Subject: Desktop gear-arm motion platform for our schools catalogue

We sell robotics kits to schools and small labs. We need a desktop gear-arm motion platform: a pair of geared arms that rise and fall as mirror images, above a small platform that tilts. Pupils program it over USB and watch the gearing at work. We expect to sell 100 a year.

The arms should span at least 180 mm, swing through at least 30° and carry 5 g at each tip. Their tips must stay within 5 mm of the same height. The platform carries 50 g and tilts at least 12° each way. Its loads are up to 35 mm across and 10 mm high, and are screwed down. Each full stroke should take no more than 0.3 s.

It must fit a shelf bay 240 mm wide, 140 mm deep and 220 mm high with everything moving, and weigh under 600 g. It is used indoors at 10 to 35 °C.

Power comes from our standard adapter, 5.2 V and 3 A, with a 5.5 × 2.1 mm barrel plug. Commands come over USB-C. Both plugs go in at the rear. Classrooms are full of 9 and 12 V adapters with the same plug, and one of those must do no harm.

We want a stop control that a pupil can work with one finger without pushing the machine across the desk. With the power off, no moving part may swing more than 5° past its working range.

Our workshop does the repairs. Both drives must be replaceable with hand tools and without breaking a glued joint.

The designer's answer:

## What the loads amount to

The forces are small, so play, clearance and assembly decide more than strength does.

- **Arms.** Each tip load hangs 89 mm from its hub: 0.005 × 9.81 × 89 = 4.4 N·mm. A 7 g arm adds about 3.1 N·mm, so both arms ask 15 N·mm. Reaching speed within a 0.3 s stroke adds about 4 N·mm.
- **Platform.** I take the 50 g load at the front screws, 14 mm ahead of the axis and 18 mm above it, at 15° of tilt: 0.49 N × 18.2 mm = 8.9 N·mm. The platform's own 55 g or so adds about 3 N·mm, and acceleration 1 to 2.
- **Hands.** I allow a 3 N finger push on the head, with the base held.

A metal-geared micro servo rated at 50 N·mm, with 150 at stall, covers both axes: 19 N·mm on the arms and about 13 on the platform.

## One drive for two arms, one inside the platform

| Choice | Taken | Alternative | Why it loses |
|---|---|---|---|
| Arm drive | One servo on the left arm; the hubs mesh 1:1 | A servo for each arm | With the tilt servo, three stalls at 1 A take the adapter's whole 3 A; the mirror motion would be only software |
| Tilt drive | Servo in the platform, its output held still by a shaft | Servo in a post | The case is 12.2 mm thick and the post 9 mm wide |
| Cross-member | 3 mm aluminium yoke | The same shape in PETG | 3 N at mid-span over 126 mm, with 8 mm net width, bends PETG 3.5 mm and aluminium 0.1 mm |
| Right tilt bearing | Separate bracket, set by the pin | Bearing fixed in the post | Two printed posts would have to line up by themselves |

Two posts 126 mm apart stand in 25.6 mm deep sockets in the base. The yoke joins their tops and carries the head. The platform hangs between them, its axis 110.5 mm above the desk.

## Hubs that mesh and mirror

The hubs are 22.5 mm apart, with 18 teeth of module 1.25. The teeth are stubs, 6 mm wide, with 0.3 mm backlash, so printed hubs run without binding. At stall the tooth force is 150 / 11.25 = 13 N. On a root 1.9 mm thick and a tooth 2.3 mm high, that is 6 × 13.3 × 2.3 / (6 × 1.9²) = 8.5 MPa, under a fifth of PETG's strength of about 45 MPa.

The right arm turns on a steel pin in two acetal bushes. Their bearing boss and the servo's pilot are in one head plate, so one print sets the gear distance.

## Hanging the platform without binding it

A steel shaft is pinned to the left post and to a coupling on the servo's output. The output stands still, and the servo's case turns with the platform. The 2 mm pin in the printed coupling carries the stall torque at 150 / (2 × (4.8² − 3²)) = 5.3 MPa, against the same 45 MPa.

On the right, a pin in the link floats along its bush. The bracket's 3.6 mm holes let it settle by 0.3 mm in height before its screws are tightened; fore and aft it follows the post.

The head is 19 mm above the level plate. At 15° the plate's front edge rises, and a load that fills the plate may be 12.9 mm high. Four M2.5 holes on 34 × 22 mm go right through the body, so loads are screwed on from below. A central M3 insert takes a screw from above.

## Stops for when the power is off

The controller sets the working ranges: 25° up and 10° down for the arms, ±15° for the tilt. A pin in the yoke runs in a curved slot behind the right hub, and an arm on the coupling meets the roof or floor of its room. Each stops its axis about 3.5° past its range; the gears' backlash lets the left arm go 1.5° further.

## Wrong adapters and a light stop button

The power board has a 2 A fuse, reverse-polarity protection and a MOSFET that shuts off above 5.9 V. The latching stop button is in series with the servo rail; the controller stays on. The button needs 2 N. The machine weighs 0.471 × 9.81 = 4.6 N and, at a friction of about 0.65, slides at 3 N if its pads don't hold.

The controller's firmware, still to be written, is also to open the servo rail if either servo draws over 0.5 A for a second.

Each servo lead runs down a duct in its own post. The lead enters edgewise through a 1.4 mm slit, so its plug can already be on. The tilt lead makes a slack loop at the hinge.

## Pieces for 100 a year

The 24 printed pieces would need as many moulds, which 100 sets a year do not justify. Printing also allows sockets, ducts and bosses in one piece, but asks for flat bed faces, bridged counterbores and reamed bearing seats.

| Pieces | Material | Process and what it asks |
|---|---|---|
| Tray, bands, shells, top panel, head cover, platform plate | PLA | Filament printing; 2.4 mm walls on bands and shells, lips between tiers |
| Posts | PETG | Printed lying, so that layers run along them |
| Arms, head plate, body, links, coupling, bracket, plinth, joining block, disc, gear guard (clear) | PETG | Filament printing; seats reamed where pins or bushes go |
| Yoke | Aluminium 5052-H32 | Laser-cut flat; holes drilled and countersunk |
| Pivot pin, tilt shaft, tilt pin | Stainless steel 303 | Turned |
| Four equal bushes | Acetal | Turned |
| Two boards | FR4 | Etched and populated |

Servos, horns, button, connectors, feet, adhesive pads, spring pins, screws and heat-set inserts are bought.

## Building it, and getting back in

1. Fit the joining block, boards, bands, shells and plinth to the tray, then the right post.
2. Build the platform round its servo, and pin the left post to its shaft.
3. Lower both into the base. Slide the bracket onto the tilt pin and screw it down.
4. Fit the head, mesh the arms level, and fit the clip, gear guard and cover.
5. Lay in the leads, plug them in, close the top panel, and stick the feet and pads under the base.

The top panel comes off first, to reach the plugs. The arm servo then comes out to the rear once the cover, its ear screws and the left arm's horn screw are off. The tilt servo takes longer: the head, bracket and left post come off, the platform's body is unscrewed, and the spring pins are driven out. The left post's screw is under the base, so the removable pads are first peeled off the desk or shelf, and renewed if they no longer hold. Neither job touches a glued joint within the machine, but a new servo needs a keyed plug crimped on its lead.

## Check against the brief

| Target | Verdict |
|---|---|
| Span 180 mm, swing 30° | Met: 206 mm level, 35° |
| 5 g at each tip | Met: 19 of 50 N·mm |
| Tips within 5 mm | Met by calculation: backlash gives 0.3 × 92 / 11.25 = 2.5 mm |
| 50 g, tilt 12° each way | Met: about 13 of 50 N·mm, 15° |
| Load 35 mm across, 10 mm high, screwed | Met: plate 46 × 43 mm, 12.9 mm of height. The corner holes are 34 mm apart across the plate, so a 35 mm load sits about 4 mm to one side and takes that side's two M2.5 screws, 22 mm apart, from below. The central M3 screw needs the head off, which leaves 19 − 10 = 9 mm above the load, too little for a hex key |
| Stroke in 0.3 s | To be tested: 35° at 180°/s takes 0.19 s and 30° at 120°/s takes 0.25 s, before ramps |
| 240 × 140 × 220 mm | Missed in depth with straight plugs: the machine takes 210 × 120 × 190 mm, arms at their widest and highest; 20 mm is left behind it, so straight plugs need an open back. The kit is to include an angled barrel extension lead and an angled USB-C cable that must stand out less than 20 mm; their seating in the rear openings has to be tried |
| Under 600 g | To be weighed: 471 g by estimate, 6 g of it for the guard and pads |
| 10 to 35 °C | Met for the room's air: PLA softens at about 55 °C, PETG at about 75 °C; servo warmth to be tested |
| Adapter and USB-C at the rear | Met for the sockets; commands to be tested with the firmware |
| 9 or 12 V does no harm | To be tested: cut-off at 5.9 V |
| One-finger stop | To be tested on real desks: 2 N against about 3 N |
| No more than 5° past range | To be tested: about 3.5° for the right arm and platform. Not secured for the left arm: 3.4 + 1.5 = 4.9° with backlash leaves nothing for bush play and print tolerance, so the slot behind the right hub must be shortened before release |
| Drives replaceable | Met; the tilt servo is slow to reach |
| 100 a year | Met: no piece needs a mould |

Trade-offs I accept:

- Bush play lets the right tip rock about 0.7 mm fore and aft.
- There are no brakes. Servo friction should hold the links without power; if it does not, they drop to their stops.
- The tilt pin is only 0.03 mm tight, because its seat pulls across the printed layers. A collar keeps it captive.

Risks I don't accept:

- With the teeth in the open, a finger in the mesh could feel 13 N at stall. A clear guard on the head keeps fingers out: its 2 mm plate stands 1 mm ahead of the arms, and its two feet fill the notches above and below the mesh, 0.8 mm from the teeth. The feet end 6.5 mm from the middle; beyond the gears' own circles, the swinging arms never come nearer to it than their hubs, at 11.25 mm. One screw under the head cover holds the guard, and the left arm's horn screw stays in reach beside it. Clear PETG prints hazy, so whether pupils can still watch the teeth mesh through it has to be tried.
- The machine is light and tall. With its centre of mass over the middle, 4.6 × 48.5 / 179 = 1.2 N at the top would tip it; it tips rearward sooner, as the platform and head sit behind the middle. Four removable adhesive pads, 20 mm square, sit under the base beside its feet, to hold it to the desk or shelf against the 3 N push I allow for. With the weight left out, that push asks 3 × 179 / (48.5 + 41) = 6 N of the two pads on the lifting side, or 3 N each; their grip has to be tried.

The model that follows doesn't have the angled leads or the shortened stop slot yet. The controller board ends 4.5 mm inside the rear face; with the USB-C socket level with its edge, the angled plug needs a neck at least that long that passes the 13 × 7.4 mm opening, or the opening has to grow. The stop slot, the leads' seating and the pads' grip all hold up its release.

design.py (build123d, millimetres) builds the pieces and their assembly, and ends with product, the parts list, where each made piece names the folder of its shop programs. Its other words: bodies: what moves as one, the first standing still; joins: how the copies of a body hold; joints: a tree, each at 0 in the pose drawn; couples: gears, screws, belts and cables; cables: drawn only; order: each copy with the way it comes from, and how far; show: about six seconds of the product at work; yearly: how many are made in a year; spec: the ratings, loads, sizes and flows of such a product; drives: what moves each axis; tools: tool points with their payload. Part 1 of 3:

FILE: design.py
"""Desktop gear-arm motion platform: two geared arms on a portal, and a tilting platform between its posts."""

import functools
from math import acos, cos, degrees, pi, radians, sin, sqrt, tan

from build123d import *


# ---- Fasteners and fits
M3_CLEAR, M3_HEAD, M3_HEAD_DEPTH = 3.4, 6.6, 3.2
M3_INSERT, M3_INSERT_L, M3_INSERT_DEPTH = 4.0, 5, 7.5
M25_CLEAR, M25_WASHER, M25_HEAD_DEPTH, WASHER_T = 2.9, 6.4, 2, 0.5
SPRING_PIN_D, SPRING_PIN_L = 2, 10
M25_INSERT, M25_INSERT_L = 3.5, 4
SINK_D = 6.8  # countersink for ISO 10642 M3
BOSS_D = 8.4
PLAY = 0.25  # between printed pieces
SEAM = 0.4  # chamfer that marks a seam
LEAD_IN = 0.4
LAYER = 0.2
DRILL_POINT = 0.3  # length of a 118 degree point, over its diameter

# ---- Base; its pieces and the posts share one origin, on the floor under its middle
BASE_W, BASE_R, WALL, SKIN = 185, 30, 2.4, 2.4
BASE_D = 120
FOOT_D, FOOT_H = 18, 2
FOOT_HOLE = 7  # a key reaches the tie screw through it
PLINTH_W, PLINTH_D, PLINTH_R, PLINTH_TOP = 170, 105, 14, 8
TRAY_TOP, BAND_TOP, BASE_TOP, TOP_CHAMFER, TRAY_CHAMFER = 16, 30, 49, 3, 1.2
FLOOR_TOP = PLINTH_TOP + SKIN
LIP_IN, LIP_H = 4, 2  # lips that locate each tier on the one below
RIB_T, RIB_H, RIB_XS, RIB_YS = 2, 4, (-40, 40), (-30, -4)  # on the tray's floor
UNDER_SEAT = PLINTH_TOP - 1.6  # where the heads of the screws from below bear
CORNERS = [(sx * 74, sy * 41) for sx in (1, -1) for sy in (-1, 1)]  # tie screws and feet
GRIP_W, GRIPS = 20, [(sx * 50, sy * 41) for sx in (1, -1) for sy in (-1, 1)]  # adhesive pads beside the feet, clear of vents and screws
PANEL_W, PANEL_FRONT, PANEL_REAR, PANEL_R = 116, -27, 55.5, 4
LEDGE_TOP, LEDGE_H = 44, 7
PANEL_PAIRS = [((52, -17), (42, -21)), ((52, 49.5), (42, 49.5))]
PANEL_HOLES = [(s * x, y) for s in (1, -1) for pair in PANEL_PAIRS for x, y in pair]
SEAM_X, SEAM_Y = 5.8, -32.5  # screws beside the front seam
BAND_MID = (TRAY_TOP + BAND_TOP) / 2
BLOCK_W, BLOCK_FRONT, BLOCK_WALL, BLOCK_FOOT_Y = 22, -54.5, 8.5, -41  # joining block
BUTTON_Y, BUTTON_D, BUTTON_THREAD, BUTTON_SUNK, BUTTON_PAD = -27, 10, 8, 1.2, 18
BUTTON_L, BUTTON_LUGS = 18, 3.6  # its lead is soldered to the two lugs
VENT_W, VENT_L, VENT_PITCH, VENTS = 2.5, 20, 6, 4  # under each board

# ---- Boards
BOARD_D, BOARD_T, BOARD_R, BOARD_HOLE, BOARD_HOLE_IN = 44, 1.6, 2, 3.2, 4
POWER_X, CONTROL_X, BOARD_Y = -14, 27, 33.5  # the power board lies where both servos' leads reach it
POWER_SPAN, CONTROL_SPAN = (-24, 24), (-14, 24)  # left and right edge, from the middle of its socket in the rear wall
POWER_HOLES, CONTROL_HOLES = ([(x, s * (BOARD_D / 2 - BOARD_HOLE_IN)) for x in (right - BOARD_HOLE_IN, left + BOARD_HOLE_IN) for s in (-1, 1)]
                              for left, right in (POWER_SPAN, CONTROL_SPAN))
JACK_RISE, USB_RISE = 6.5, 1.6  # mouth's axis over the board
JACK_FACE = BASE_D / 2 - BOARD_Y - 0.2  # the barrel socket reaches through the wall, so that any plug's grip seats
JACK_PORT, JACK_PORT_H, USB_PORT = 10.5, 12.2, (13, 7.4)  # for a 5.5 x 2.1 barrel plug and a USB-C plug
POWER_AT = (POWER_X, BOARD_Y, BAND_MID - JACK_RISE - BOARD_T)
CONTROL_AT = (CONTROL_X, BOARD_Y, BAND_MID - USB_RISE - BOARD_T)
BOARD_SCREWS = [(bx + x, by + y, bz) for (bx, by, bz), holes in ((POWER_AT, POWER_HOLES), (CONTROL_AT, CONTROL_HOLES)) for x, y in holes]
XH_PITCH, XH_DRILL, XH_H, XH_FLOOR, XH_PLUG_H = 2.5, 1.0, 7, 2, 7.7  # JST XH
HARNESS_WAYS = 8
POWER_SOCKETS = {"J2": (2, 9, -4, 90), "J3": (3, -10.5, -17.5, 0), "J4": (3, 10.5, -17.5, 0), "J5": (HARNESS_WAYS, 19, 0, 90)}  # ways, x, y, turn
CONTROL_SOCKETS = {"J1": (HARNESS_WAYS, 19, 0, 90)}

# ---- Posts
POST_X, POST_W, POST_FRONT, POST_REAR, POST_SLANT = 63, 9, 3, 16, 6
POST_IN, POST_OUT = POST_X - POST_W / 2, POST_X + POST_W / 2
POST_TOP, POST_HEAD_H, POST_ROOF, POST_SCREW_Y = 147, 11, 2.2, 10
YOKE_LEDGE, YOKE_LEDGE_H = 2, 2.4  # the yoke's end rests on it
SOCKET_TOP, SOCKET_PLAY = 36, 0.2
DUCT_W, DUCT_D, DUCT_Y, DUCT_WALL, DUCT_SLIT = 4, 4, 12, 1.6, 1.4  # a servo's lead goes in edgewise, with its plug already crimped on
DUCT_FOOT, DUCT_LEFT, DUCT_RIGHT, WINDOW_H = 41, 136, 86, 6  # heights of its windows

# ---- Head; its pieces have their origin between the hubs, on the yoke's front face
HUB_Z = 163.5
MODULE, TEETH, PRESSURE, BACKLASH = 1.25, 18, 20, 0.3
ADDENDUM, DEDENDUM = 0.8 * MODULE, 1.05 * MODULE  # stub teeth that mesh with the hubs 0.3 off their distance
HUB_X = MODULE * TEETH / 2
ARM_T, ARM_GAP, ARM_EDGE = 6, 1, 0.4
ARM_UP, ARM_DOWN = 25, 10
BOW_TOP, BOW_BOTTOM, KNEE_R = ((46, 42), 55.8), ((45, 38.5), 64), 12  # centre and radius of the arm's edges, from its hub
TIP_AT, TIP_W, TIP_SLOPE = (85, -17.5), 13.4, 12
BOW_SLOTS = [(((11.5, -8.2), (24.5, -14.6), (36.5, -18.6)), 3.4), (((45, -19.2), (53.5, -18.3), (62.5, -16)), 2.8)]
TIP_SLOT_L, TIP_SLOT_W = 14, 4.2
HEX_RECESS, ROUND_RECESS, RECESS_DEPTH = 4.3, 10, 2.6
YOKE_T, YOKE_BAR = 3, 8.6
YOKE_CENTRE, YOKE_R, YOKE_W, YOKE_LOBE = (45, 37.4), 58, 11.4, 9.6
YOKE_SLOT = ((17.5, -12.6), (26.5, -16.4), (36.5, -19.6))
YOKE_POST_Z, YOKE_SCREW_X, YOKE_SCREW_Z = -20.5, 20, -8.2
HEAD_W, HEAD_H, HEAD_T, HEAD_R, HEAD_MID = 52, 36, 3, 1.5, -2.8
HEAD_BACK = YOKE_T + HEAD_T
HOOD_RIM, HOOD_BACK, HOOD_DROP, HOOD_WALL, HOOD_GAP = 15, 34, 4.5, 1.6, 0.2  # behind the rim
STANDOFF_D, HOOD_NOTCH_Z = 7.4, -17
SERVO_VENT_W, SERVO_VENT_L, SERVO_VENT_PITCH, SERVO_VENTS = 2, 14, 4.5, 4  # behind or under each servo
SERVO_LEAN = 30
GUARD_W, GUARD_H, GUARD_T, GUARD_GAP = 13, 29, 2, 0.8  # the gap is between its feet and the teeth
GUARD_FOOT, GUARD_Z, GUARD_HOLE = 8, 11, 2.6  # where its feet start, and its screw above and spigot below

# ---- Micro servo of the MG90S pattern; z = 0 is the top of its case, the body lies toward +x
SERVO_L, SERVO_W, SERVO_H, SERVO_NOSE = 22.8, 12.2, 24.5, 5.9
SERVO_MID = SERVO_L / 2 - SERVO_NOSE
EAR_L, EAR_T, EAR_DOWN, EAR_PITCH = 32.2, 2, 4, 28
EAR_SCREW_L, EAR_PILOT, EAR_PILOT_L = 8, 1.9, 6.6
EAR_HOLES = [SERVO_MID + s * EAR_PITCH / 2 for s in (-1, 1)]
CAP_H, BUMP_X, BUMP_D, BUMP_H = 4, 6.2, 5.4, 2.8
SPLINE_D, SPLINE_ROOT, SPLINE_TEETH, SPLINE_L = 4.8, 4.4, 20, 4
SERVO_PLAY, LEAD_DOWN, CORE_D = 0.2, 21.5, 1.1
HORN_D, HORN_H, HORN_WEB, HORN_T, HORN_REACH, HORN_TIP, HORN_DIP = 7, 4.5, 1, 1.5, 8.5, 4, 35
HORN_HOLE_AT, HORN_HOLE, HORN_SCREW_HEAD, HORN_SCREW_H = 6.5, 2.3, 5, 2.1
ARM_SERVO_Y = HEAD_BACK + SERVO_PLAY
HORN_FACE = ARM_SERVO_Y - CAP_H - SPLINE_L - HORN_WEB

# ---- Pivots: one bush for all
BUSH_BORE, BUSH_SEAT, BUSH_L, FLANGE_D, FLANGE_T, BUSH_TIGHT = 4, 6, 3.5, 8, 1, 0.08
JOURNAL, END_PLAY, BUSH_CHAMFER = BUSH_BORE - 0.1, 0.2, 0.3  # pressing in closes the bore by 0.04
PIN_SEAT, PIN_TIGHT = 4.5, 0.05  # both pins are pressed into a reamed seat
PIN_HEAD, PIN_HEAD_T = 7.6, 1.8
BEARING_D, BEARING_BACK = 9.6, 18  # the head plate's boss, with a bush at each end for the right arm's pin
HUB_BOSS_D, HUB_BOSS_HOLE, HUB_BOSS_END = 8.6, 9.6, YOKE_T - FLANGE_T - END_PLAY  # behind the right hub, through the yoke
CLIP_BORE, CLIP_D, CLIP_T, CLIP_GROOVE, PIN_END = 3.2, 7, 0.6, 0.65, 2  # DIN 6799 3.2
RECESS_FLOOR = RECESS_DEPTH - ARM_GAP - ARM_T
CLIP_Y = BEARING_BACK + FLANGE_T + END_PLAY
PIN_SEAT_L, PIN_GROOVE_AT = HUB_BOSS_END - END_PLAY - RECESS_FLOOR, CLIP_Y - RECESS_FLOOR
PIN_L = PIN_GROOVE_AT + CLIP_GROOVE + PIN_END
STOP_R, STOP_OUT, STOP_SLOT_W, STOP_SLOT_DEPTH, STOP_PAST = 7.1, 3.4, 2.6, 2.8, 1  # a pin in the yoke stops the arms 3.5 degrees past their range

# ---- Platform; its pieces have their origin on the tilt axis
TILT_Y, TILT_Z, TILT = 23, 110.5, 15
BODY_W, BODY_FRONT, BODY_WAIST, BODY_REAR, BODY_R, BODY_HALF = 46, -27, -10, 16, 8, 6.8
SPLIT_X = -4
SEAT_X = SPLIT_X - 1  # the tilt servo's seat
RELIEF = 0.3  # of the housing's underside, so that the lower cover clamps the right link
DECK_T, DECK_IN, PLATE_T, COVER_T = 4, 0.5, 2.4, 4
DECK_TOP = BODY_HALF + DECK_T
PLATE_TOP = DECK_TOP + PLATE_T
PLATE_HOLES = [(sx * 17, y) for sx in (1, -1) for y in (-14, 8)]  # right through the body: M2.5 screws hold the payload from below
MOUNT_Y, COLLAR_D, COLLAR_PLAY, COLLAR_H = -3.5, 6.8, 0.4, PLATE_T - LAYER
CORNER_HOLE, CORNER_COLLAR_D = 5.4, 4.6  # the middle collar locates the plate, and these only clock it
PAYLOAD_HEAD = 5  # room for a payload screw's head
SCOOP_R, SCOOP_DEPTH = 60, 0.7  # in the plate's front edge
BODY_SCREWS = [(17.6, -3.5), (4, 10), (-11.8, 11.9), (-12.6, -19.2)]  # from below, two through each link
SPIGOT_D, SPIGOT_SEAT, SPIGOT_SLOT, SPIGOT_H = 5.2, 5.4, 6.2, 1.6  # they set the body's halves, the deck and the cover to each other
BOSS_X, BOSS_R, BOSS_FRONT, BOSS_REAR, NECK_TOP = -46, 11.3, -10, 7.5, 6
DISC_D, DISC_T = 20, 2
DISC_SPIGOT, DISC_SPIGOT_L = 14, 2.4
LINK_ROOT, LINK_FRONT, LINK_REAR, LINK_LOW, LINK_H = 14, 2.5, 13.5, -5.2, 7.2
LINK_SWEEP, LINK_TURN, LINK_TIP_Z, LINK_TIP_R = 190, 13.5, 5, 6.1
ROOT_TOP, ROOT_HEEL, ROOT_TOE, ROOT_SIDE, ROOT_PLAY = -2, (0, 6.4), -7.5, 21.2, 0.1  # the right link's angled root, round the servo's corner
LINK_CLEAR, GROOVE_W, GROOVE_D, EAR_W = 7.5, 4.2, 2.2, 4
KEEPER_TURNS, KEEPER_L, KEEPER_T, KEEPER_MOUTH = (1.5, 8.5), 4, 0.6, 2  # lips that keep the lead in its groove
LUG_R, LUG_LEFT_W, LUG_BORE_L, LUG_PIN_IN = 5.4, 8, 5.6, 3.2  # behind the posts
BRACKET_T, BRACKET_SCREW_Z, BRACKET_FOOT, SIDE_FLOAT = 3, 13.5, 8, 0.8  # the right bearing's bracket; the pin floats along its bush
LUG_FACE, LUG_LEFT_FACE = POST_OUT - BUSH_L, LUG_LEFT_W - POST_OUT
EAR_FACE = LUG_FACE - FLANGE_T - SIDE_FLOAT
TILT_SERVO_X = SEAT_X - EAR_DOWN - EAR_T
TILT_HORN_X = TILT_SERVO_X - CAP_H - SPLINE_L - HORN_WEB
COUPLING_D, COUPLING_L, COUPLING_HOLE, COUPLING_WEB, COUPLING_FLOOR, COUPLING_PIN_AT = 9.6, 9.8, 2.6, 1.6, 4.2, 6.8
CRANK_T, CRANK_TIP_R, CRANK_PAST = 5.4, 2.5, 3.5  # the coupling's arm stops the platform so many degrees past its range
COUPLING_ROOM = round(HORN_REACH * sin(radians(TILT + CRANK_PAST)) + CRANK_TIP_R, 1)
SHAFT_D, SHAFT_ROOM, THRUST_GAP = 6, 6.8, 0.4
SHAFT_FIT, SHAFT_FIT_L = SHAFT_D - 0.1, 6  # its end slides into the coupling's reamed bore
SHAFT_START = TILT_HORN_X - COUPLING_FLOOR
LEFT_SEAT = BOSS_X - BOSS_R + FLANGE_T + 0.2  # the spot face under the left bush's flange
SHAFT_END = LUG_LEFT_FACE - LUG_BORE_L - DRILL_POINT * (BUSH_BORE - JOURNAL + 2 * LEAD_IN)  # it stops on the bottom of the lug's bore
SHAFT_BODY_L, SHAFT_L = SHAFT_START - LEFT_SEAT - BUSH_L - THRUST_GAP, SHAFT_START - SHAFT_END
LUG_PIN_X = LUG_LEFT_FACE - LUG_PIN_IN
SHAFT_PINS = (COUPLING_PIN_AT - COUPLING_FLOOR, SHAFT_START - LUG_PIN_X)  # its two cross holes, square to each other
TILT_PIN_SEAT, TILT_PIN_BORE, TILT_PIN_L = 4, 4.6, POST_OUT - EAR_FACE
TILT_PIN_TIGHT, PIN_COLLAR_D, PIN_COLLAR_T = 0.03, 6, 0.4  # a light press across the ear's layers; the collar keeps the pin between ear and bush

X, Y, Z = Vector(1, 0, 0), Vector(0, 1, 0), Vector(0, 0, 1)
CUT = Mode.SUBTRACT
STANDING = (Align.CENTER, Align.CENTER, Align.MIN)


# ---- Features
def facing(at, way, x_dir=None):
    """The place whose z axis starts at a point and runs the given way."""
    return Plane(origin=at, z_dir=way, x_dir=x_dir).location


def front(y):
    """Sketch plane seen from the front; it extrudes toward the viewer."""
    return Plane.XZ.offset(-y)


def pad(xs, ys, zs, mode=Mode.ADD):
    with Locations(tuple(sum(span) / 2 for span in (xs, ys, zs))):
        Box(*(abs(b - a) for a, b in (xs, ys, zs)), mode=mode)


def boss(at, way, d, length, mode=Mode.ADD):
    with Locations(facing(at, way)):
        Cylinder(d / 2, length, align=STANDING, mode=mode)


def bore(at, way, d, depth, lead_in=0):
    boss(at, way, d, depth, CUT)
    if lead_in:
        with Locations(facing(at, way)):
            Cone(d / 2 + lead_in, d / 2, lead_in, align=STANDING, mode=CUT)


def drilled(at, way, d, depth, lead_in=0):
    bore(at, way, d, depth, lead_in)
    with Locations(facing(Vector(at) + way * depth, way)):
        Cone(d / 2, 0, DRILL_POINT * d, align=STANDING, mode=CUT)


def counterbore(at, way, through, d=M3_CLEAR, head=M3_HEAD, depth=M3_HEAD_DEPTH, bridged=False):
    """bridged: it opens on the printer's bed, and a slot and a square, a layer each, carry its floor."""
    bore(at, way, d, through)
    bore(at, way, head, depth)
    if bridged:
        with Locations(facing(Vector(at) + way * depth, way)):
            Box(d, sqrt(head ** 2 - d ** 2), LAYER, align=STANDING, mode=CUT)
            Box(d, d, 2 * LAYER, align=STANDING, mode=CUT)


def countersink(at, way, through):
    bore(at, way, M3_CLEAR, through, (SINK_D - M3_CLEAR) / 2)


def insert_hole(at, way, depth=M3_INSERT_DEPTH):
    bore(at, way, M3_INSERT, depth)


def spigot(at, way):
    boss(at, way, SPIGOT_D, SPIGOT_H - LEAD_IN)
    with Locations(facing(Vector(at) + way * (SPIGOT_H - LEAD_IN), way)):
        Cone(SPIGOT_D / 2, SPIGOT_D / 2 - LEAD_IN, LEAD_IN, align=STANDING)


def spigot_slot(at, way, along, depth):
    """Draws a spigot's seat out, so that it locates one way only."""
    with BuildSketch(Plane(origin=at, z_dir=way, x_dir=along)) as slot:
        SlotOverall(SPIGOT_SLOT, SPIGOT_SEAT)
    extrude(slot.sketch, depth, mode=CUT)


def hex_socket(z, flats, depth):
    with BuildSketch(Plane.XY.offset(z)) as hexagon:
        RegularPolygon(flats / 2, 6, major_radius=False)
    extrude(hexagon.sketch, -depth, mode=CUT)


def rim(part, axis, end):
    """The edges round a part's first (0) or last (-1) face along an axis."""
    return part.faces().sort_by(axis)[end].outer_wire().edges()


def polar(r, angle):
    return r * cos(radians(angle)), r * sin(radians(angle))


def corners_near(sketch, points):
    return [sketch.vertices().sort_by_distance((*p, 0))[0] for p in points]


# ---- Sketches that several pieces share
def base_plan(inset=0, z=0):
    with BuildSketch(Plane.XY.offset(z)) as plan:
        RectangleRounded(BASE_W - 2 * inset, BASE_D - 2 * inset, BASE_R - inset)
    return plan.sketch


def panel_plan(grow, z):
    with BuildSketch(Plane.XY.offset(z)) as plan:
        with Locations((0, (PANEL_FRONT + PANEL_REAR) / 2)):
            RectangleRounded(PANEL_W + 2 * grow, PANEL_REAR - PANEL_FRONT + 2 * grow, PANEL_R + grow)
    return plan.sketch


def post_plan(side, z, grow=0):
    """A post's section: flat outside and behind, its front sweeps back toward the middle."""
    nose = POST_OUT - 2
    with BuildSketch(Plane.XY.offset(z)) as plan:
        with BuildLine():
            Polyline((nose, POST_FRONT), (POST_OUT, POST_FRONT), (POST_OUT, POST_REAR), (POST_IN, POST_REAR), (POST_IN, POST_FRONT + POST_SLANT))
            TangentArc((nose, POST_FRONT), (POST_IN, POST_FRONT + POST_SLANT), tangent=(-1, 0))
        make_face()
        fillet(corners_near(plan, [(POST_OUT, POST_FRONT), (POST_OUT, POST_REAR), (POST_IN, POST_REAR), (POST_IN, POST_FRONT + POST_SLANT)]), 1)
        if grow:
            offset(amount=grow)
        if side < 0:
            mirror(about=Plane.YZ, mode=Mode.REPLACE)
    return plan.sketch


def vent_plan(z):
    with BuildSketch(Plane.XY.offset(z)) as plan:
        with Locations(POWER_AT[:2], CONTROL_AT[:2]), GridLocations(VENT_PITCH, 0, VENTS, 1):
            SlotOverall(VENT_L, VENT_W, rotation=90)
    return plan.sketch


def pair_plan(side, z, width):
    """A pad round each pair of panel screws."""
    with BuildSketch(Plane.XY.offset(z)) as plan:
        for (x0, y0), (x1, y1) in PANEL_PAIRS:
            SlotCenterPoint((side * (x0 + x1) / 2, (y0 + y1) / 2), (side * x0, y0), width)
    return plan.sketch


def corner_rib_plan(corners, z, width, inset):
    """Ribs from the tie screws' pillars to the wall."""
    with BuildSketch(Plane.XY.offset(z)) as plan:
        for x, y in corners:
            with Locations(Location((x, y), Vector(x / abs(x), y / abs(y)).get_signed_angle(X))):
                Rectangle(BASE_R, width, align=(Align.MIN, Align.CENTER))
        RectangleRounded(BASE_W - 2 * inset, BASE_D - 2 * inset, BASE_R - inset, mode=Mode.INTERSECT)
    return plan.sketch


def body_plan(z, inset=0):
    """The platform's outline: bowed in front, square with round corners behind."""
    half = BODY_W / 2 - inset
    with BuildSketch(Plane.XY.offset(z)) as plan:
        with Locations((0, BODY_WAIST)):
            Ellipse(half, BODY_WAIST - BODY_FRONT - inset)
            Rectangle(2 * half, BODY_REAR - BODY_WAIST - inset, align=(Align.CENTER, Align.MIN))
        fillet(plan.vertices().group_by(Axis.Y)[-1], BODY_R - inset)
    return plan.sketch


def root_plan(z, grow=0):
    """The right link's root: one leg lies behind the servo and one beside its heel, each under a screw."""
    (heel_x, heel_y), side = ROOT_HEEL, BODY_W / 2 + 1
    with BuildSketch(Plane.XY.offset(z)) as plan:
        Polygon((heel_x, LINK_REAR), (heel_x, heel_y), (LINK_ROOT, heel_y), (LINK_ROOT, ROOT_TOE), (ROOT_SIDE, ROOT_TOE), (ROOT_SIDE, LINK_FRONT),
                (side, LINK_FRONT), (side, LINK_REAR), align=None)
        if grow:
            offset(amount=grow, kind=Kind.INTERSECTION)
        else:
            add(body_plan(0), mode=Mode.INTERSECT)
            chamfer(corners_near(plan, [(heel_x, heel_y), (LINK_ROOT, ROOT_TOE), (ROOT_SIDE, ROOT_TOE)]), 2 * LEAD_IN)
    return plan.sketch


def servo_vent_plan(plane):
    with BuildSketch(plane) as plan:
        with GridLocations(SERVO_VENT_PITCH, 0, SERVO_VENTS, 1):
            SlotOverall(SERVO_VENT_L, SERVO_VENT_W, rotation=90)
    return plan.sketch


def spline_points():
    """The servo's 20-tooth output spline."""
    return [polar((SPLINE_ROOT if k % 2 else SPLINE_D) / 2, k * 180 / SPLINE_TEETH) for k in range(2 * SPLINE_TEETH)]


def horn_plan(plane, grow=0):
    root, tip = HORN_D / 2 - 0.5 + grow, HORN_TIP / 2 + grow
    with BuildSketch(plane) as plan:
        Polygon((0, -root), (HORN_REACH, -tip), (HORN_REACH, tip), (0, root), align=None)
        Circle(HORN_D / 2 + grow)
        with Locations((HORN_REACH, 0)):
            Circle(tip)
    return plan.sketch


def hub_plane(side, y):
    """Sketch plane at a hub, with x toward the arm's tip and y up."""
    return Plane(origin=(0, y, 0), x_dir=(side, 0, 0), z_dir=(0, -side, 0))


# ---- Base
def make_plinth():
    with BuildPart() as plinth:
        with BuildSketch(Plane.XY.offset(FOOT_H)):
            RectangleRounded(PLINTH_W, PLINTH_D, PLINTH_R)
        extrude(amount=PLINTH_TOP - FOOT_H)
        chamfer(rim(plinth, Axis.Z, 0), 0.6)
        with BuildSketch(Plane.XY.offset(FOOT_H + SKIN)):
            RectangleRounded(PLINTH_W - 2 * WALL, PLINTH_D - 2 * WALL, PLINTH_R - WALL)
        extrude(amount=PLINTH_TOP, mode=CUT)
        for x in (-POST_X, -BLOCK_W, BLOCK_W, POST_X):
            pad((x - RIB_T / 2, x + RIB_T / 2), (1 - PLINTH_D / 2, POST_SCREW_Y), (FOOT_H, PLINTH_TOP))
        pad((1 - PLINTH_W / 2, PLINTH_W / 2 - 1), (POST_SCREW_Y - RIB_T / 2, POST_SCREW_Y + RIB_T / 2), (FOOT_H, PLINTH_TOP))
        for x, y in CORNERS + [(s * POST_X, POST_SCREW_Y) for s in (1, -1)]:
            boss((x, y, FOOT_H), Z, 11, PLINTH_TOP - FOOT_H)
            counterbore((x, y, FOOT_H), Z, PLINTH_TOP, depth=UNDER_SEAT - FOOT_H, bridged=True)
        extrude(vent_plan(0), PLINTH_TOP, mode=CUT)
    return plinth.part


def make_tray():
    with BuildPart() as tray:
        extrude(base_plan(z=PLINTH_TOP), TRAY_TOP - PLINTH_TOP)
        chamfer(rim(tray, Axis.Z, 0), TRAY_CHAMFER)
        chamfer(rim(tray, Axis.Z, -1), SEAM)
        extrude(base_plan(WALL + PLAY, TRAY_TOP), LIP_H)
        extrude(base_plan(LIP_IN, FLOOR_TOP), BAND_TOP, mode=CUT)
        # The lip is open at the front pads, the button, the barrel socket and the bands' ribs
        lip = (TRAY_TOP, TRAY_TOP + LIP_H)
        pad((-BLOCK_W / 2 - 1, BLOCK_W / 2 + 1), (-BASE_D / 2, BLOCK_FRONT), lip, CUT)
        pad((BASE_W / 2 - 2 * LIP_IN, BASE_W / 2), (BUTTON_Y - BUTTON_PAD / 2 - 1, BUTTON_Y + BUTTON_PAD / 2 + 1), lip, CUT)
        pad((POWER_X - JACK_PORT, POWER_X + JACK_PORT), (BOARD_Y, BASE_D / 2), lip, CUT)
        extrude(corner_rib_plan(CORNERS, TRAY_TOP, WALL + 1, 1), LIP_H, mode=CUT)
        for x, y in CORNERS:
            boss((x, y, FLOOR_TOP), Z, BOSS_D, TRAY_TOP - FLOOR_TOP)
            bore((x, y, PLINTH_TOP), Z, M3_CLEAR, TRAY_TOP)
        ribs = (FLOOR_TOP, FLOOR_TOP + RIB_H)
        for x in RIB_XS:
            pad((x - RIB_T / 2, x + RIB_T / 2), (WALL - BASE_D / 2, RIB_YS[-1]), ribs)
        for y in RIB_YS:
            pad((WALL - BASE_W / 2, BASE_W / 2 - WALL), (y - RIB_T / 2, y + RIB_T / 2), ribs)
        # Sockets for the posts, each with three gussets
        for side in (1, -1):
            with BuildSketch(Plane.YZ.offset(side * POST_X)):
                Polygon((POST_FRONT - 16, FLOOR_TOP), (POST_REAR + 16, FLOOR_TOP), (POST_REAR + 1, SOCKET_TOP - 4), (POST_FRONT, SOCKET_TOP - 4), align=None)
            extrude(amount=WALL / 2, both=True)
            with BuildSketch(front(POST_SCREW_Y)):
                Polygon((side * POST_OUT, FLOOR_TOP), (side * (POST_OUT + 14), FLOOR_TOP), (side * POST_OUT, SOCKET_TOP - 4), align=None)
            extrude(amount=WALL / 2, both=True)
            extrude(post_plan(side, FLOOR_TOP, SOCKET_PLAY + WALL), SOCKET_TOP - FLOOR_TOP, dir=Z)
            extrude(post_plan(side, FLOOR_TOP, SOCKET_PLAY), SOCKET_TOP, dir=Z, mode=CUT)
            bore((side * POST_X, POST_SCREW_Y, PLINTH_TOP), Z, M3_CLEAR, SKIN)
            bore((side * SEAM_X, BLOCK_FOOT_Y, PLINTH_TOP), Z, M3_CLEAR, SKIN)
        mouths = tray.faces().filter_by(Axis.Z).filter_by_position(Axis.Z, SOCKET_TOP, SOCKET_TOP)
        chamfer([edge for face in mouths for edge in face.inner_wires()[0].edges()], 2 * LEAD_IN)
        for x, y, z in BOARD_SCREWS:
            boss((x, y, FLOOR_TOP), Z, STANDOFF_D, z - FLOOR_TOP)
            insert_hole((x, y, z), -Z)
        extrude(vent_plan(0), FLOOR_TOP + 1, mode=CUT)
    return tray.part


def tier_half(side, bottom, top, top_edge):
    """The outside of one half of a tier, with its seams marked."""
    with BuildPart() as half:
        extrude(base_plan(z=bottom), top - bottom)
        chamfer(rim(half, Axis.Z, -1), top_edge)
        chamfer(rim(half, Axis.Z, 0), SEAM)
        pad((side * PLAY / 2, -side * BASE_W), (-BASE_D, BASE_D), (0, 2 * BASE_TOP), CUT)
        for y in (-BASE_D / 2, BASE_D / 2):
            with Locations(Location((0, y, top), (0, 0, 45))):
                Box(2 * SEAM, 2 * SEAM, 2 * BASE_TOP, mode=CUT)
    return half.part


def band(side):
    mine = [c for c in CORNERS if c[0] * side > 0]
    height, step = BAND_TOP - TRAY_TOP, LIP_IN - WALL
    with BuildPart() as half:
        add(tier_half(side, TRAY_TOP, BAND_TOP, SEAM))
        extrude(base_plan(WALL + PLAY, BAND_TOP), LIP_H)
        extrude(base_plan(WALL, TRAY_TOP), height - 2 * step, mode=CUT)
        extrude(base_plan(WALL, BAND_TOP - 2 * step), step, taper=45, mode=CUT)
        extrude(base_plan(LIP_IN, TRAY_TOP), 2 * height, mode=CUT)
        pad((side * PLAY / 2, -side * BASE_W), (-BASE_D, BASE_D), (0, BASE_TOP), CUT)
        extrude(corner_rib_plan(mine, TRAY_TOP, WALL, 1), height)
        for x, y in mine:
            boss((x, y, TRAY_TOP), Z, BOSS_D, height)
            bore((x, y, TRAY_TOP), Z, M3_CLEAR, height)
        pad((side * PLAY / 2, side * BLOCK_W / 2), (1 - BASE_D / 2, BLOCK_FRONT), (TRAY_TOP, BAND_TOP))
        counterbore((side * SEAM_X, -BASE_D / 2, BAND_MID), Y, 2 * LIP_IN, head=7.2)
        if side > 0:
            with BuildSketch(front(BASE_D / 2)):
                with Locations((CONTROL_X, BAND_MID)):
                    RectangleRounded(*USB_PORT, 2.5)
            extrude(amount=LIP_IN, mode=CUT)
            pad((BASE_W / 2 - LIP_IN, BASE_W / 2 - 2), (BUTTON_Y - BUTTON_PAD / 2, BUTTON_Y + BUTTON_PAD / 2), (TRAY_TOP, BAND_TOP))
            counterbore((BASE_W / 2, BUTTON_Y, BAND_MID), -X, LIP_IN, BUTTON_THREAD + 0.4, BUTTON_D + 0.8, BUTTON_SUNK)
        else:
            with BuildSketch(front(BASE_D / 2)) as port:
                with Locations((POWER_X, TRAY_TOP)):
                    Rectangle(JACK_PORT, JACK_PORT_H, align=(Align.CENTER, Align.MIN))
                chamfer(port.vertices().group_by(Axis.Y)[-1], 0.6)
            extrude(amount=LIP_IN + 1, mode=CUT)
    return half.part


def make_band_right():
    return band(1)


def make_band_left():
    return band(-1)


def shell(side):
    mine = [c for c in CORNERS if c[0] * side > 0]
    ledge = (LEDGE_TOP - LEDGE_H, LEDGE_TOP)
    ceiling = BASE_TOP - SKIN
    with BuildPart() as half:
        add(tier_half(side, BAND_TOP, BASE_TOP, TOP_CHAMFER))
        extrude(base_plan(WALL, BAND_TOP), ceiling - SKIN - BAND_TOP, mode=CUT)
        extrude(base_plan(WALL, ceiling - SKIN), SKIN, taper=45, mode=CUT)
        # A skirt round the panel's opening carries a ledge for each pair of screws
        extrude(panel_plan(PLAY + WALL, ledge[0]), ceiling - ledge[0])
        extrude(panel_plan(PLAY, BAND_TOP), BASE_TOP, mode=CUT)
        inner = min(x for pair in PANEL_PAIRS for x, _ in pair) - BOSS_D / 2
        pad((-BLOCK_W / 2 - 1, BLOCK_W / 2 + 1), (PANEL_FRONT - 2 * WALL, PANEL_FRONT), ledge, CUT)
        pad((side * PLAY / 2, -side * BASE_W), (-BASE_D, BASE_D), (0, BASE_TOP), CUT)
        with BuildSketch(Plane.XY.offset(ledge[0])):
            with Locations((0, (PANEL_FRONT + PANEL_REAR) / 2)):
                RectangleRounded(PANEL_W + 2, PANEL_REAR - PANEL_FRONT + 2, PANEL_R + 1)
            with Locations((side * inner, 0)):
                Rectangle(2 * BASE_W, 2 * BASE_D, align=(Align.MAX if side > 0 else Align.MIN, Align.CENTER), mode=CUT)
            low, high = PANEL_PAIRS[0][0][1] + BOSS_D / 2, PANEL_PAIRS[1][0][1] - BOSS_D / 2
            with Locations((0, (low + high) / 2)):
                Rectangle(BASE_W, high - low, mode=CUT)
        extrude(amount=LEDGE_H)
        for x, y in PANEL_HOLES:
            if x * side > 0:
                insert_hole((x, y, LEDGE_TOP), -Z)
        if side > 0:
            bore((*max(BOARD_SCREWS)[:2], LEDGE_TOP), -Z, M3_CLEAR, LEDGE_H)  # a key reaches the board's screw below
        extrude(post_plan(side, BAND_TOP, 2 * PLAY), BASE_TOP, dir=Z, mode=CUT)
        pad((side * (POST_IN - 1), side * POST_X), (POST_FRONT + 4, POST_REAR + 2 * PLAY), (BAND_TOP, BASE_TOP), CUT)
        extrude(corner_rib_plan(mine, BAND_TOP + LIP_H + 1, SKIN, WALL - 0.2), ceiling - BAND_TOP - LIP_H - 1)
        for x, y in mine:
            boss((x, y, BAND_TOP), Z, BOSS_D, ceiling - BAND_TOP)
            insert_hole((x, y, BAND_TOP), Z)
        pad((side * PLAY / 2, side * BLOCK_W / 2), (SEAM_Y - 5.5, PANEL_FRONT - PLAY), (LEDGE_TOP, ceiling))
        counterbore((side * SEAM_X, SEAM_Y, BASE_TOP), -Z, BASE_TOP - LEDGE_TOP, bridged=True)
    return half.part


def make_shell_right():
    return shell(1)


def make_shell_left():
    return shell(-1)


def make_top_panel():
    with BuildPart() as panel:
        extrude(panel_plan(0, LEDGE_TOP), BASE_TOP - LEDGE_TOP)
        chamfer(rim(panel, Axis.Z, -1), SEAM)
        extrude(panel_plan(-SKIN, LEDGE_TOP), BASE_TOP - SKIN - LEDGE_TOP, mode=CUT)
        for x in (-PANEL_W / 6, PANEL_W / 6):
            pad((x - SKIN / 2, x + SKIN / 2), (PANEL_FRONT + 1, PANEL_REAR - 1), (LEDGE_TOP, BASE_TOP - SKIN))
        for side in (1, -1):
            extrude(pair_plan(side, LEDGE_TOP, 10.6), BASE_TOP - SKIN - LEDGE_TOP)
        for x, y in PANEL_HOLES:
            counterbore((x, y, BASE_TOP), -Z, BASE_TOP - LEDGE_TOP, bridged=True)
    return panel.part


def make_joining_block():
    """Ties the four halves together behind the front seam"""
    back = BLOCK_FRONT + BLOCK_WALL
    with BuildPart() as block:
        with BuildSketch(Plane.YZ) as profile:
            Polygon((BLOCK_FRONT, FLOOR_TOP), (BLOCK_FOOT_Y + 4.5, FLOOR_TOP), (BLOCK_FOOT_Y + 4.5, FLOOR_TOP + BLOCK_WALL), (back, FLOOR_TOP + BLOCK_WALL),
                    (back, LEDGE_TOP - BLOCK_WALL), (SEAM_Y + 4.5, LEDGE_TOP - BLOCK_WALL), (SEAM_Y + 4.5, LEDGE_TOP), (BLOCK_FRONT, LEDGE_TOP), align=None)
            fillet(profile.vertices().filter_by_position(Axis.X, back, back), 3)
            chamfer(corners_near(profile, [(BLOCK_FRONT, LEDGE_TOP)]), 2)
        extrude(amount=BLOCK_W / 2, both=True)
        for x in (SEAM_X, -SEAM_X):
            insert_hole((x, BLOCK_FRONT, BAND_MID), Y, 7)
            insert_hole((x, SEAM_Y, LEDGE_TOP), -Z, 7)
            insert_hole((x, BLOCK_FOOT_Y, FLOOR_TOP), Z, 7)
    return block.part


# ---- Posts
def post(side):
    outer = side * POST_OUT
    window = DUCT_RIGHT if side > 0 else DUCT_LEFT
    across, deep = (side * (POST_OUT - DUCT_WALL - DUCT_W), side * (POST_OUT - DUCT_WALL)), (DUCT_Y - DUCT_D / 2, DUCT_Y + DUCT_D / 2)
    with BuildPart() as upright:
        extrude(post_plan(side, FLOOR_TOP), POST_TOP - POST_HEAD_H - FLOOR_TOP, dir=Z)
        chamfer(rim(upright, Axis.Z, 0), LEAD_IN)
        with BuildSketch(Plane.XY.offset(POST_TOP)):
            with Locations((side * POST_X, (POST_FRONT + POST_REAR) / 2)):
                RectangleRounded(POST_W, POST_REAR - POST_FRONT, 1)
        extrude(amount=-POST_HEAD_H)
        with BuildSketch(Plane.YZ):
            Polygon((POST_FRONT + 3, POST_TOP), (POST_REAR, POST_TOP - POST_ROOF), (POST_REAR, POST_TOP), align=None)
        extrude(amount=POST_OUT, both=True, mode=CUT)
        insert_hole((side * POST_X, POST_SCREW_Y, FLOOR_TOP), Z)
        insert_hole((side * POST_X, POST_FRONT, HUB_Z + YOKE_POST_Z), Y, 6)
        # The ledge that the yoke's end rests on
        with BuildSketch(front(POST_FRONT + 1)):
            with Locations((side * POST_X, POST_TOP - POST_HEAD_H)):
                Rectangle(POST_W, YOKE_LEDGE_H, align=(Align.CENTER, Align.MIN))
            with Locations((side * (HUB_X + YOKE_CENTRE[0]), HUB_Z + YOKE_CENTRE[1])):
                Circle(YOKE_R + YOKE_W / 2 + LAYER, mode=CUT)
        extrude(amount=YOKE_LEDGE + 1)
        if side > 0:
            for z in (-BRACKET_SCREW_Z, BRACKET_SCREW_Z):
                insert_hole((POST_X, POST_REAR, TILT_Z + z), -Y, 6.5)
        else:
            # The lug that the tilt shaft is pinned in, flush with the outer face
            with BuildSketch(Plane.YZ.offset(outer)) as lug:
                Polygon((POST_REAR - 1, TILT_Z - LUG_R - 3), (TILT_Y - 3, TILT_Z - LUG_R), (TILT_Y + LUG_R, TILT_Z - LUG_R),
                        (TILT_Y + LUG_R, TILT_Z + LUG_R), (TILT_Y - 3, TILT_Z + LUG_R), (POST_REAR - 1, TILT_Z + LUG_R + 3), align=None)
                fillet(lug.vertices().group_by(Axis.X)[-1], 2)
            extrude(amount=LUG_LEFT_W, dir=X)
            drilled((LUG_LEFT_FACE, TILT_Y, TILT_Z), -X, BUSH_BORE, LUG_BORE_L, LEAD_IN)
            bore((LUG_PIN_X, TILT_Y, TILT_Z + LUG_R), -Z, SPRING_PIN_D, 2 * LUG_R)
        # The lead's duct, its slit and its two windows
        with BuildSketch(Plane.XY.offset(DUCT_FOOT - WINDOW_H / 2)):
            gable = (across[0] - side * DUCT_D / 2, DUCT_Y)  # so that it prints without a bridge
            Polygon(gable, (across[0], deep[0]), (across[1], deep[0]), (across[1], deep[1]), (across[0], deep[1]), align=None)
        extrude(amount=window - DUCT_FOOT + WINDOW_H, dir=Z, mode=CUT)
        pad((side * POST_IN, side * POST_X), (DUCT_Y - DUCT_SLIT / 2, DUCT_Y + DUCT_SLIT / 2), (DUCT_FOOT, window), CUT)
        for z in (DUCT_FOOT, window):
            pad((side * POST_IN, side * POST_X), deep, (z - WINDOW_H / 2, z + WINDOW_H / 2), CUT)
        if side > 0:
            pad((POST_IN, across[1]), (DUCT_Y, POST_REAR), (window - WINDOW_H / 2, window + WINDOW_H / 2), CUT)
    return upright.part


def make_post_right():
    return post(1)


def make_post_left():
    return post(-1)


def make_post_bracket():
    """Carries the right tilt bearing behind its post, and is screwed fast where the pin puts it; its origin is on the tilt axis"""
    back, near, far = POST_REAR - TILT_Y, BRACKET_SCREW_Z - BRACKET_FOOT / 2, BRACKET_SCREW_Z + BRACKET_FOOT / 2
    with BuildPart() as bracket:
        with BuildSketch(Plane.YZ.offset(POST_OUT)):
            Polygon((back, -near), (back + BRACKET_T, -near), polar(LUG_R, -55), polar(LUG_R, 55), (back + BRACKET_T, near), (back, near), align=None)
            Circle(LUG_R)
        extrude(amount=-BUSH_L)
        for s in (1, -1):
            pad((POST_IN + 0.5, POST_OUT), (back, back + BRACKET_T), (s * near, s * far))
            bore((POST_X, back, s * BRACKET_SCREW_Z), Y, M3_CLEAR + LAYER, BRACKET_T)
        bore((LUG_FACE, 0, 0), X, BUSH_SEAT, BUSH_L, LEAD_IN)
    return bracket.part


# ---- Head
def yoke_outline():
    """The yoke follows the arms, and shows between the hubs and through their slots."""
    centre = (HUB_X + YOKE_CENTRE[0], YOKE_CENTRE[1])
    with BuildSketch() as yoke:
        with Locations(centre):
            Circle(YOKE_R + YOKE_W / 2)
            Circle(YOKE_R - YOKE_W / 2, mode=CUT)
        Polygon((HUB_X, 0), (HUB_X, -YOKE_R), (POST_OUT, -YOKE_R), (POST_OUT, 0), align=None, mode=Mode.INTERSECT)
        with Locations((HUB_X, 0)):
            Circle(YOKE_LOBE)
        Rectangle(HUB_X, YOKE_BAR, align=(Align.MIN, Align.CENTER))
        fillet(yoke.vertices().group_by(Axis.X)[-1], 2)
        SlotArc(Edge.make_three_point_arc(*[(HUB_X + u, v) for u, v in YOKE_SLOT]), BOW_SLOTS[0][1], mode=CUT)
        mirror(about=Plane.YZ)
        with Locations((-HUB_X, 0)):
            Circle(SERVO_NOSE + 0.4, mode=CUT)
        with Locations((HUB_X, 0)):
            Circle(HUB_BOSS_HOLE / 2, mode=CUT)
    return yoke.sketch


YOKE_SCREWS = [(s * YOKE_SCREW_X, YOKE_SCREW_Z) for s in (1, -1)]
YOKE_POST_SCREWS = [(s * POST_X, YOKE_POST_Z) for s in (1, -1)]


def make_yoke():
    with BuildPart() as yoke:
        extrude(front(YOKE_T) * yoke_outline(), YOKE_T, dir=-Y)
        for x, z in YOKE_SCREWS + YOKE_POST_SCREWS:
            countersink((x, 0, z), Y, YOKE_T)
        bore((HUB_X, 0, STOP_R), Y, SPRING_PIN_D, YOKE_T)
    return yoke.part


ARM_SERVO = facing((-HUB_X, ARM_SERVO_Y, 0), -Y, (cos(radians(SERVO_LEAN)), 0, -sin(radians(SERVO_LEAN))))


def make_head_plate():
    seat = Plane(ARM_SERVO).offset(-EAR_DOWN)
    with BuildPart() as plate:
        with BuildSketch(front(HEAD_BACK)):
            with Locations((0, HEAD_MID)):
                RectangleRounded(HEAD_W, HEAD_H, HEAD_R)
        extrude(amount=HEAD_T)
        chamfer(rim(plate, Axis.Y, 0), SEAM)
        # Pedestals for the servo's ears, and a pilot for its gear cap
        with BuildSketch(seat):
            with Locations((SERVO_MID, 0)):
                RectangleRounded(EAR_L + 1, 8, 2)
                Rectangle(SERVO_L + 2 * SERVO_PLAY, SERVO_W, mode=CUT)
        extrude(amount=EAR_DOWN + SERVO_PLAY)
        with BuildSketch(seat):
            Circle(SERVO_NOSE + SERVO_PLAY)
            SlotCenterPoint((BUMP_X / 2, 0), (BUMP_X, 0), BUMP_D + 2 * SERVO_PLAY)
        extrude(amount=HEAD_BACK + EAR_DOWN, mode=CUT)
        for x in EAR_HOLES:
            bore(seat.from_local_coords((x, 0, 0)), -Y, EAR_PILOT, EAR_PILOT_L)
        # Standoffs: the yoke's screws in front, the cover's behind
        for x, z in YOKE_SCREWS:
            boss((x, HEAD_BACK, z), Y, STANDOFF_D, HOOD_BACK - WALL - HEAD_BACK)
            insert_hole((x, YOKE_T, z), Y, 6)
            insert_hole((x, HOOD_BACK - WALL, z), -Y, 6.5)
        # The right arm's bearing, in one piece with the servo's pilot, so that the teeth keep their distance
        boss((HUB_X, HEAD_BACK, 0), Y, BEARING_D, BEARING_BACK - HEAD_BACK)
        bore((HUB_X, YOKE_T, 0), Y, BUSH_SEAT, BEARING_BACK - YOKE_T, BUSH_CHAMFER)
        bore((HUB_X, BEARING_BACK, 0), -Y, BUSH_SEAT, BUSH_L, BUSH_CHAMFER)
        bore((HUB_X, YOKE_T, STOP_R), Y, STOP_SLOT_W, HEAD_T)
        # The gear guard's screw comes from behind, and its spigot from the front
        bore((0, HEAD_BACK, GUARD_Z), -Y, GUARD_HOLE, HEAD_T)
        bore((0, YOKE_T, -GUARD_Z), Y, SPIGOT_SEAT, SPIGOT_H + LAYER)
    return plate.part


def hood(inset, start, end):
    """The head cover's outside or its room: square at the rim, then its roof falls to the back."""
    top, bottom = HEAD_MID + HEAD_H / 2 - inset, HEAD_MID - HEAD_H / 2 + inset
    with BuildPart() as solid:
        with BuildSketch(Plane.YZ):
            Polygon((start, bottom), (end, bottom), (end, top - HOOD_DROP * (end - HOOD_RIM) / (HOOD_BACK - HOOD_RIM)), (HOOD_RIM, top), (start, top), align=None)
        extrude(amount=HEAD_W / 2 - inset, both=True)
        fillet([e for e in solid.edges() if abs(e.tangent_at(0).Y) > 0.9], HEAD_R + 1 - inset)
    return solid.part


def make_head_cover():
    with BuildPart() as cover:
        add(hood(0, HEAD_BACK + HOOD_GAP, HOOD_BACK))
        chamfer(rim(cover, Axis.Y, -1), 1)
        add(hood(HOOD_WALL, HEAD_BACK, HOOD_BACK - WALL), mode=CUT)
        for x, z in YOKE_SCREWS:
            countersink((x, HOOD_BACK, z), -Y, WALL)
        pad((-HEAD_W / 2, -HEAD_W / 2 + 2 * HOOD_WALL), (HEAD_BACK, DUCT_Y + 2.5), (HOOD_NOTCH_Z - 1.5, HOOD_NOTCH_Z + 1.5), CUT)
        extrude(servo_vent_plan(front(HOOD_BACK).shift_origin((-SERVO_MID, HOOD_BACK, HEAD_MID))), WALL, mode=CUT)
    return cover.part


def gear_plan(plane, phase):
    """Involute stub teeth; phase is the angle of one tooth's middle."""
    pitch = MODULE * TEETH / 2
    base, tip, root = pitch * cos(radians(PRESSURE)), pitch + ADDENDUM, pitch - DEDENDUM
    involute = lambda r: tan(acos(base / r)) - acos(base / r)
    half = lambda r: degrees((pi * MODULE - BACKLASH) / 4 / pitch + involute(pitch) - involute(r))
    radii = [base + (tip - base) * share for share in (0, 0.15, 0.4, 0.7, 1)]
    with BuildSketch(plane) as gear:
        with BuildLine():
            for k in range(TEETH):
                at = phase + k * 360 / TEETH
                for flank in (-1, 1):
                    Line(polar(root, at + flank * half(base)), polar(base, at + flank * half(base)))
                    Spline(*[polar(r, at + flank * half(r)) for r in radii])
                CenterArc((0, 0), tip, at - half(tip), 2 * half(tip))
                CenterArc((0, 0), root, at + half(base), 360 / TEETH - 2 * half(base))
        make_face()
    return gear.sketch

def blade_plan(plane):
    """An arm's outline: a bow from the hub, a knee, and a straight tip; with its three slots."""
    tip, along = Vector(TIP_AT), Vector(polar(1, 180 - TIP_SLOPE))
    up = Vector(along.Y, -along.X)
    knees, roots = [], []
    with BuildSketch(plane) as blade:
        with BuildLine():
            for edge, (centre, r) in ((1, BOW_TOP), (-1, BOW_BOTTOM)):
                centre, end = Vector(centre), tip + up * edge * TIP_W / 2
                reach = (centre - end).dot(along)
                knees.append(end + along * (reach - sqrt(reach ** 2 - (centre - end).length ** 2 + r * r)))
                roots.append(centre + Vector(polar(r, 225)))
                ThreePointArc(roots[-1], centre - Vector(0, r), knees[-1])
                Line(knees[-1], end)
            ThreePointArc(tip + up * TIP_W / 2, tip - along * TIP_W / 2, tip - up * TIP_W / 2)
            Line(*roots)
        make_face()
        fillet(corners_near(blade, [(k.X, k.Y) for k in knees]), KNEE_R)
        for points, width in BOW_SLOTS:
            SlotArc(Edge.make_three_point_arc(*points), width, mode=CUT)
        SlotCenterPoint(tip + along * TIP_SLOT_L / 2, tip, TIP_SLOT_W, mode=CUT)
    return blade.sketch


def arm(side):
    """An arm about its hub; y = 0 is its back."""
    back = hub_plane(side, 0)
    with BuildPart() as limb:
        extrude(blade_plan(back), ARM_T, dir=-Y)
        chamfer(limb.faces().sort_by(Axis.Y)[0].edges(), ARM_EDGE)
        extrude(gear_plan(back, 0 if side > 0 else 180 / TEETH), ARM_T, dir=-Y)
        if side > 0:
            boss((0, 0, 0), Y, HUB_BOSS_D, ARM_GAP + HUB_BOSS_END)
            chamfer(rim(limb, Axis.Y, -1), LEAD_IN)
            counterbore((0, -ARM_T, 0), Y, ARM_T + ARM_GAP + HUB_BOSS_END, PIN_SEAT, ROUND_RECESS, RECESS_DEPTH, bridged=True)
            bore((0, -ARM_T, 0), Y, ROUND_RECESS, RECESS_DEPTH, SEAM)
            with BuildSketch(back):
                SlotArc(Edge.make_three_point_arc(*[polar(STOP_R, 90 + turn) for turn in (ARM_DOWN + STOP_PAST, 0, -ARM_UP - STOP_PAST)]), STOP_SLOT_W)
            extrude(amount=STOP_SLOT_DEPTH, dir=-Y, mode=CUT)
        else:
            extrude(horn_plan(Plane(back.location * Rot(0, 0, -HORN_DIP)), 0.1), -HORN_FACE - ARM_GAP, dir=-Y, mode=CUT)
            with BuildSketch(front(-ARM_T)) as recess:
                RegularPolygon(HEX_RECESS, 6, rotation=90)
                fillet(recess.vertices(), 1.5)
            extrude(amount=-RECESS_DEPTH, mode=CUT)
            counterbore((0, 0, 0), -Y, ARM_T, M25_CLEAR, HORN_D, -HORN_FACE - ARM_GAP, bridged=True)
    return limb.part


def make_arm_right():
    return arm(1)


def make_arm_left():
    return arm(-1)


def make_gear_guard():
    """A clear plate in front of the mesh; its feet fill the notches above and below, and stand on the head plate"""
    back = -ARM_T - 2 * ARM_GAP
    with BuildPart() as guard:
        with BuildSketch(front(back)):
            RectangleRounded(GUARD_W, GUARD_H, HEAD_R)
        extrude(amount=GUARD_T)
        chamfer(rim(guard, Axis.Y, 0), ARM_EDGE)
        with BuildSketch(front(YOKE_T)):
            RectangleRounded(GUARD_W, GUARD_H, HEAD_R)
            Rectangle(GUARD_W, 2 * GUARD_FOOT, mode=CUT)
            with Locations((HUB_X, 0), (-HUB_X, 0)):
                Circle(HUB_X + ADDENDUM + GUARD_GAP, mode=CUT)
        extrude(amount=YOKE_T - back)
        spigot((0, YOKE_T, -GUARD_Z), Y)
        bore((0, YOKE_T, GUARD_Z), -Y, EAR_PILOT, EAR_PILOT_L)
    return guard.part


def make_pivot_pin():
    """Pressed into the right arm up to its head, it turns in the head plate's two bushes; z = 0 is the underside of the head."""
    with BuildPart() as pin:
        boss((0, 0, 0), Z, PIN_HEAD, PIN_HEAD_T)
        boss((0, 0, 0), -Z, PIN_SEAT + PIN_TIGHT, PIN_SEAT_L)
        chamfer(rim(pin, Axis.Z, -1), LEAD_IN)
        chamfer(rim(pin, Axis.Z, 0), BUSH_CHAMFER)
        boss((0, 0, 0), -Z, JOURNAL, PIN_L)
        chamfer(rim(pin, Axis.Z, 0), BUSH_CHAMFER)
        with BuildSketch(Plane.XY.offset(-PIN_GROOVE_AT)):
            Circle(PIN_HEAD / 2)
            Circle(CLIP_BORE / 2, mode=CUT)
        extrude(amount=-CLIP_GROOVE, mode=CUT)
    return pin.part


def make_bush():
    """Flanged bush; z = 0 is the underside of the flange"""
    with BuildPart() as bush:
        boss((0, 0, 0), Z, FLANGE_D, FLANGE_T)
        boss((0, 0, 0), -Z, BUSH_SEAT + BUSH_TIGHT, BUSH_L)
        chamfer(rim(bush, Axis.Z, 0), BUSH_CHAMFER)
        bore((0, 0, FLANGE_T), -Z, BUSH_BORE, BUSH_L + FLANGE_T)
    return bush.part


# ---- Platform
TILT_SERVO = facing((TILT_SERVO_X, 0, 0), -X, -Y)
SERVO_ROOM = (SERVO_NOSE - SERVO_L - SERVO_PLAY, SERVO_NOSE + SERVO_PLAY)
BAND = (-BODY_HALF, BODY_HALF)
EAR_ROOM = (-SERVO_MID - EAR_L / 2 - 2 * SERVO_PLAY, -SERVO_MID + EAR_L / 2 + 2 * SERVO_PLAY)


def body_band():
    with BuildPart() as ring:
        extrude(body_plan(-BODY_HALF), 2 * BODY_HALF)
        chamfer(rim(ring, Axis.Z, 0) + rim(ring, Axis.Z, -1), SEAM)
    return ring.part


def body_seam():
    for y in (BODY_FRONT + 0.2, BODY_REAR):
        with Locations(Location((SPLIT_X, y, 0), (0, 0, 45))):
            Box(2 * SEAM, 2 * SEAM, 4 * BODY_HALF, mode=CUT)


def make_servo_housing():
    """The right half of the platform's body; the servo's ears bear on two tongues, which also pilot the left half."""
    heel = TILT_SERVO_X + SERVO_H + SERVO_PLAY
    with BuildPart() as housing:
        add(body_band())
        pad((-BODY_W, SPLIT_X), (-BODY_W, BODY_W), BAND, CUT)
        body_seam()
        pad((SEAT_X, SPLIT_X), (EAR_ROOM[0] + SERVO_PLAY, EAR_ROOM[1] - SERVO_PLAY), BAND)
        pad((SEAT_X, heel), SERVO_ROOM, BAND, CUT)
        # The right link's root lies in a close pocket; the link itself and the servo's lead pass above it
        extrude(root_plan(-BODY_HALF, ROOT_PLAY), BODY_HALF + ROOT_TOP, dir=Z, mode=CUT)
        pad((ROOT_HEEL[0] - ROOT_PLAY, LINK_ROOT), (ROOT_TOE - ROOT_PLAY, ROOT_HEEL[1]), (-BODY_HALF, ROOT_TOP), CUT)
        under = (-BODY_HALF, LINK_LOW + LINK_H + LAYER)
        pad((LINK_ROOT - 1, BODY_W), (LINK_FRONT - ROOT_PLAY, LINK_REAR + ROOT_PLAY), under, CUT)
        pad((TILT_SERVO_X + LEAD_DOWN - 2, LINK_ROOT), (LINK_FRONT, LINK_REAR + ROOT_PLAY), under, CUT)
        pad((ROOT_SIDE - 2, BODY_W), (LINK_REAR, BODY_W), under, CUT)
        pad((-BODY_W, BODY_W), (-BODY_W, BODY_W), (-BODY_HALF, RELIEF - BODY_HALF), CUT)
        spigot((*PLATE_HOLES[0], RELIEF - BODY_HALF), -Z)
        for x in EAR_HOLES:
            bore((SEAT_X, -x, 0), X, EAR_PILOT, EAR_PILOT_L)
        for x, y in PLATE_HOLES[:2] + BODY_SCREWS[:2]:
            bore((x, y, BODY_HALF), -Z, M25_CLEAR, 2 * BODY_HALF + SPIGOT_H)
    return housing.part
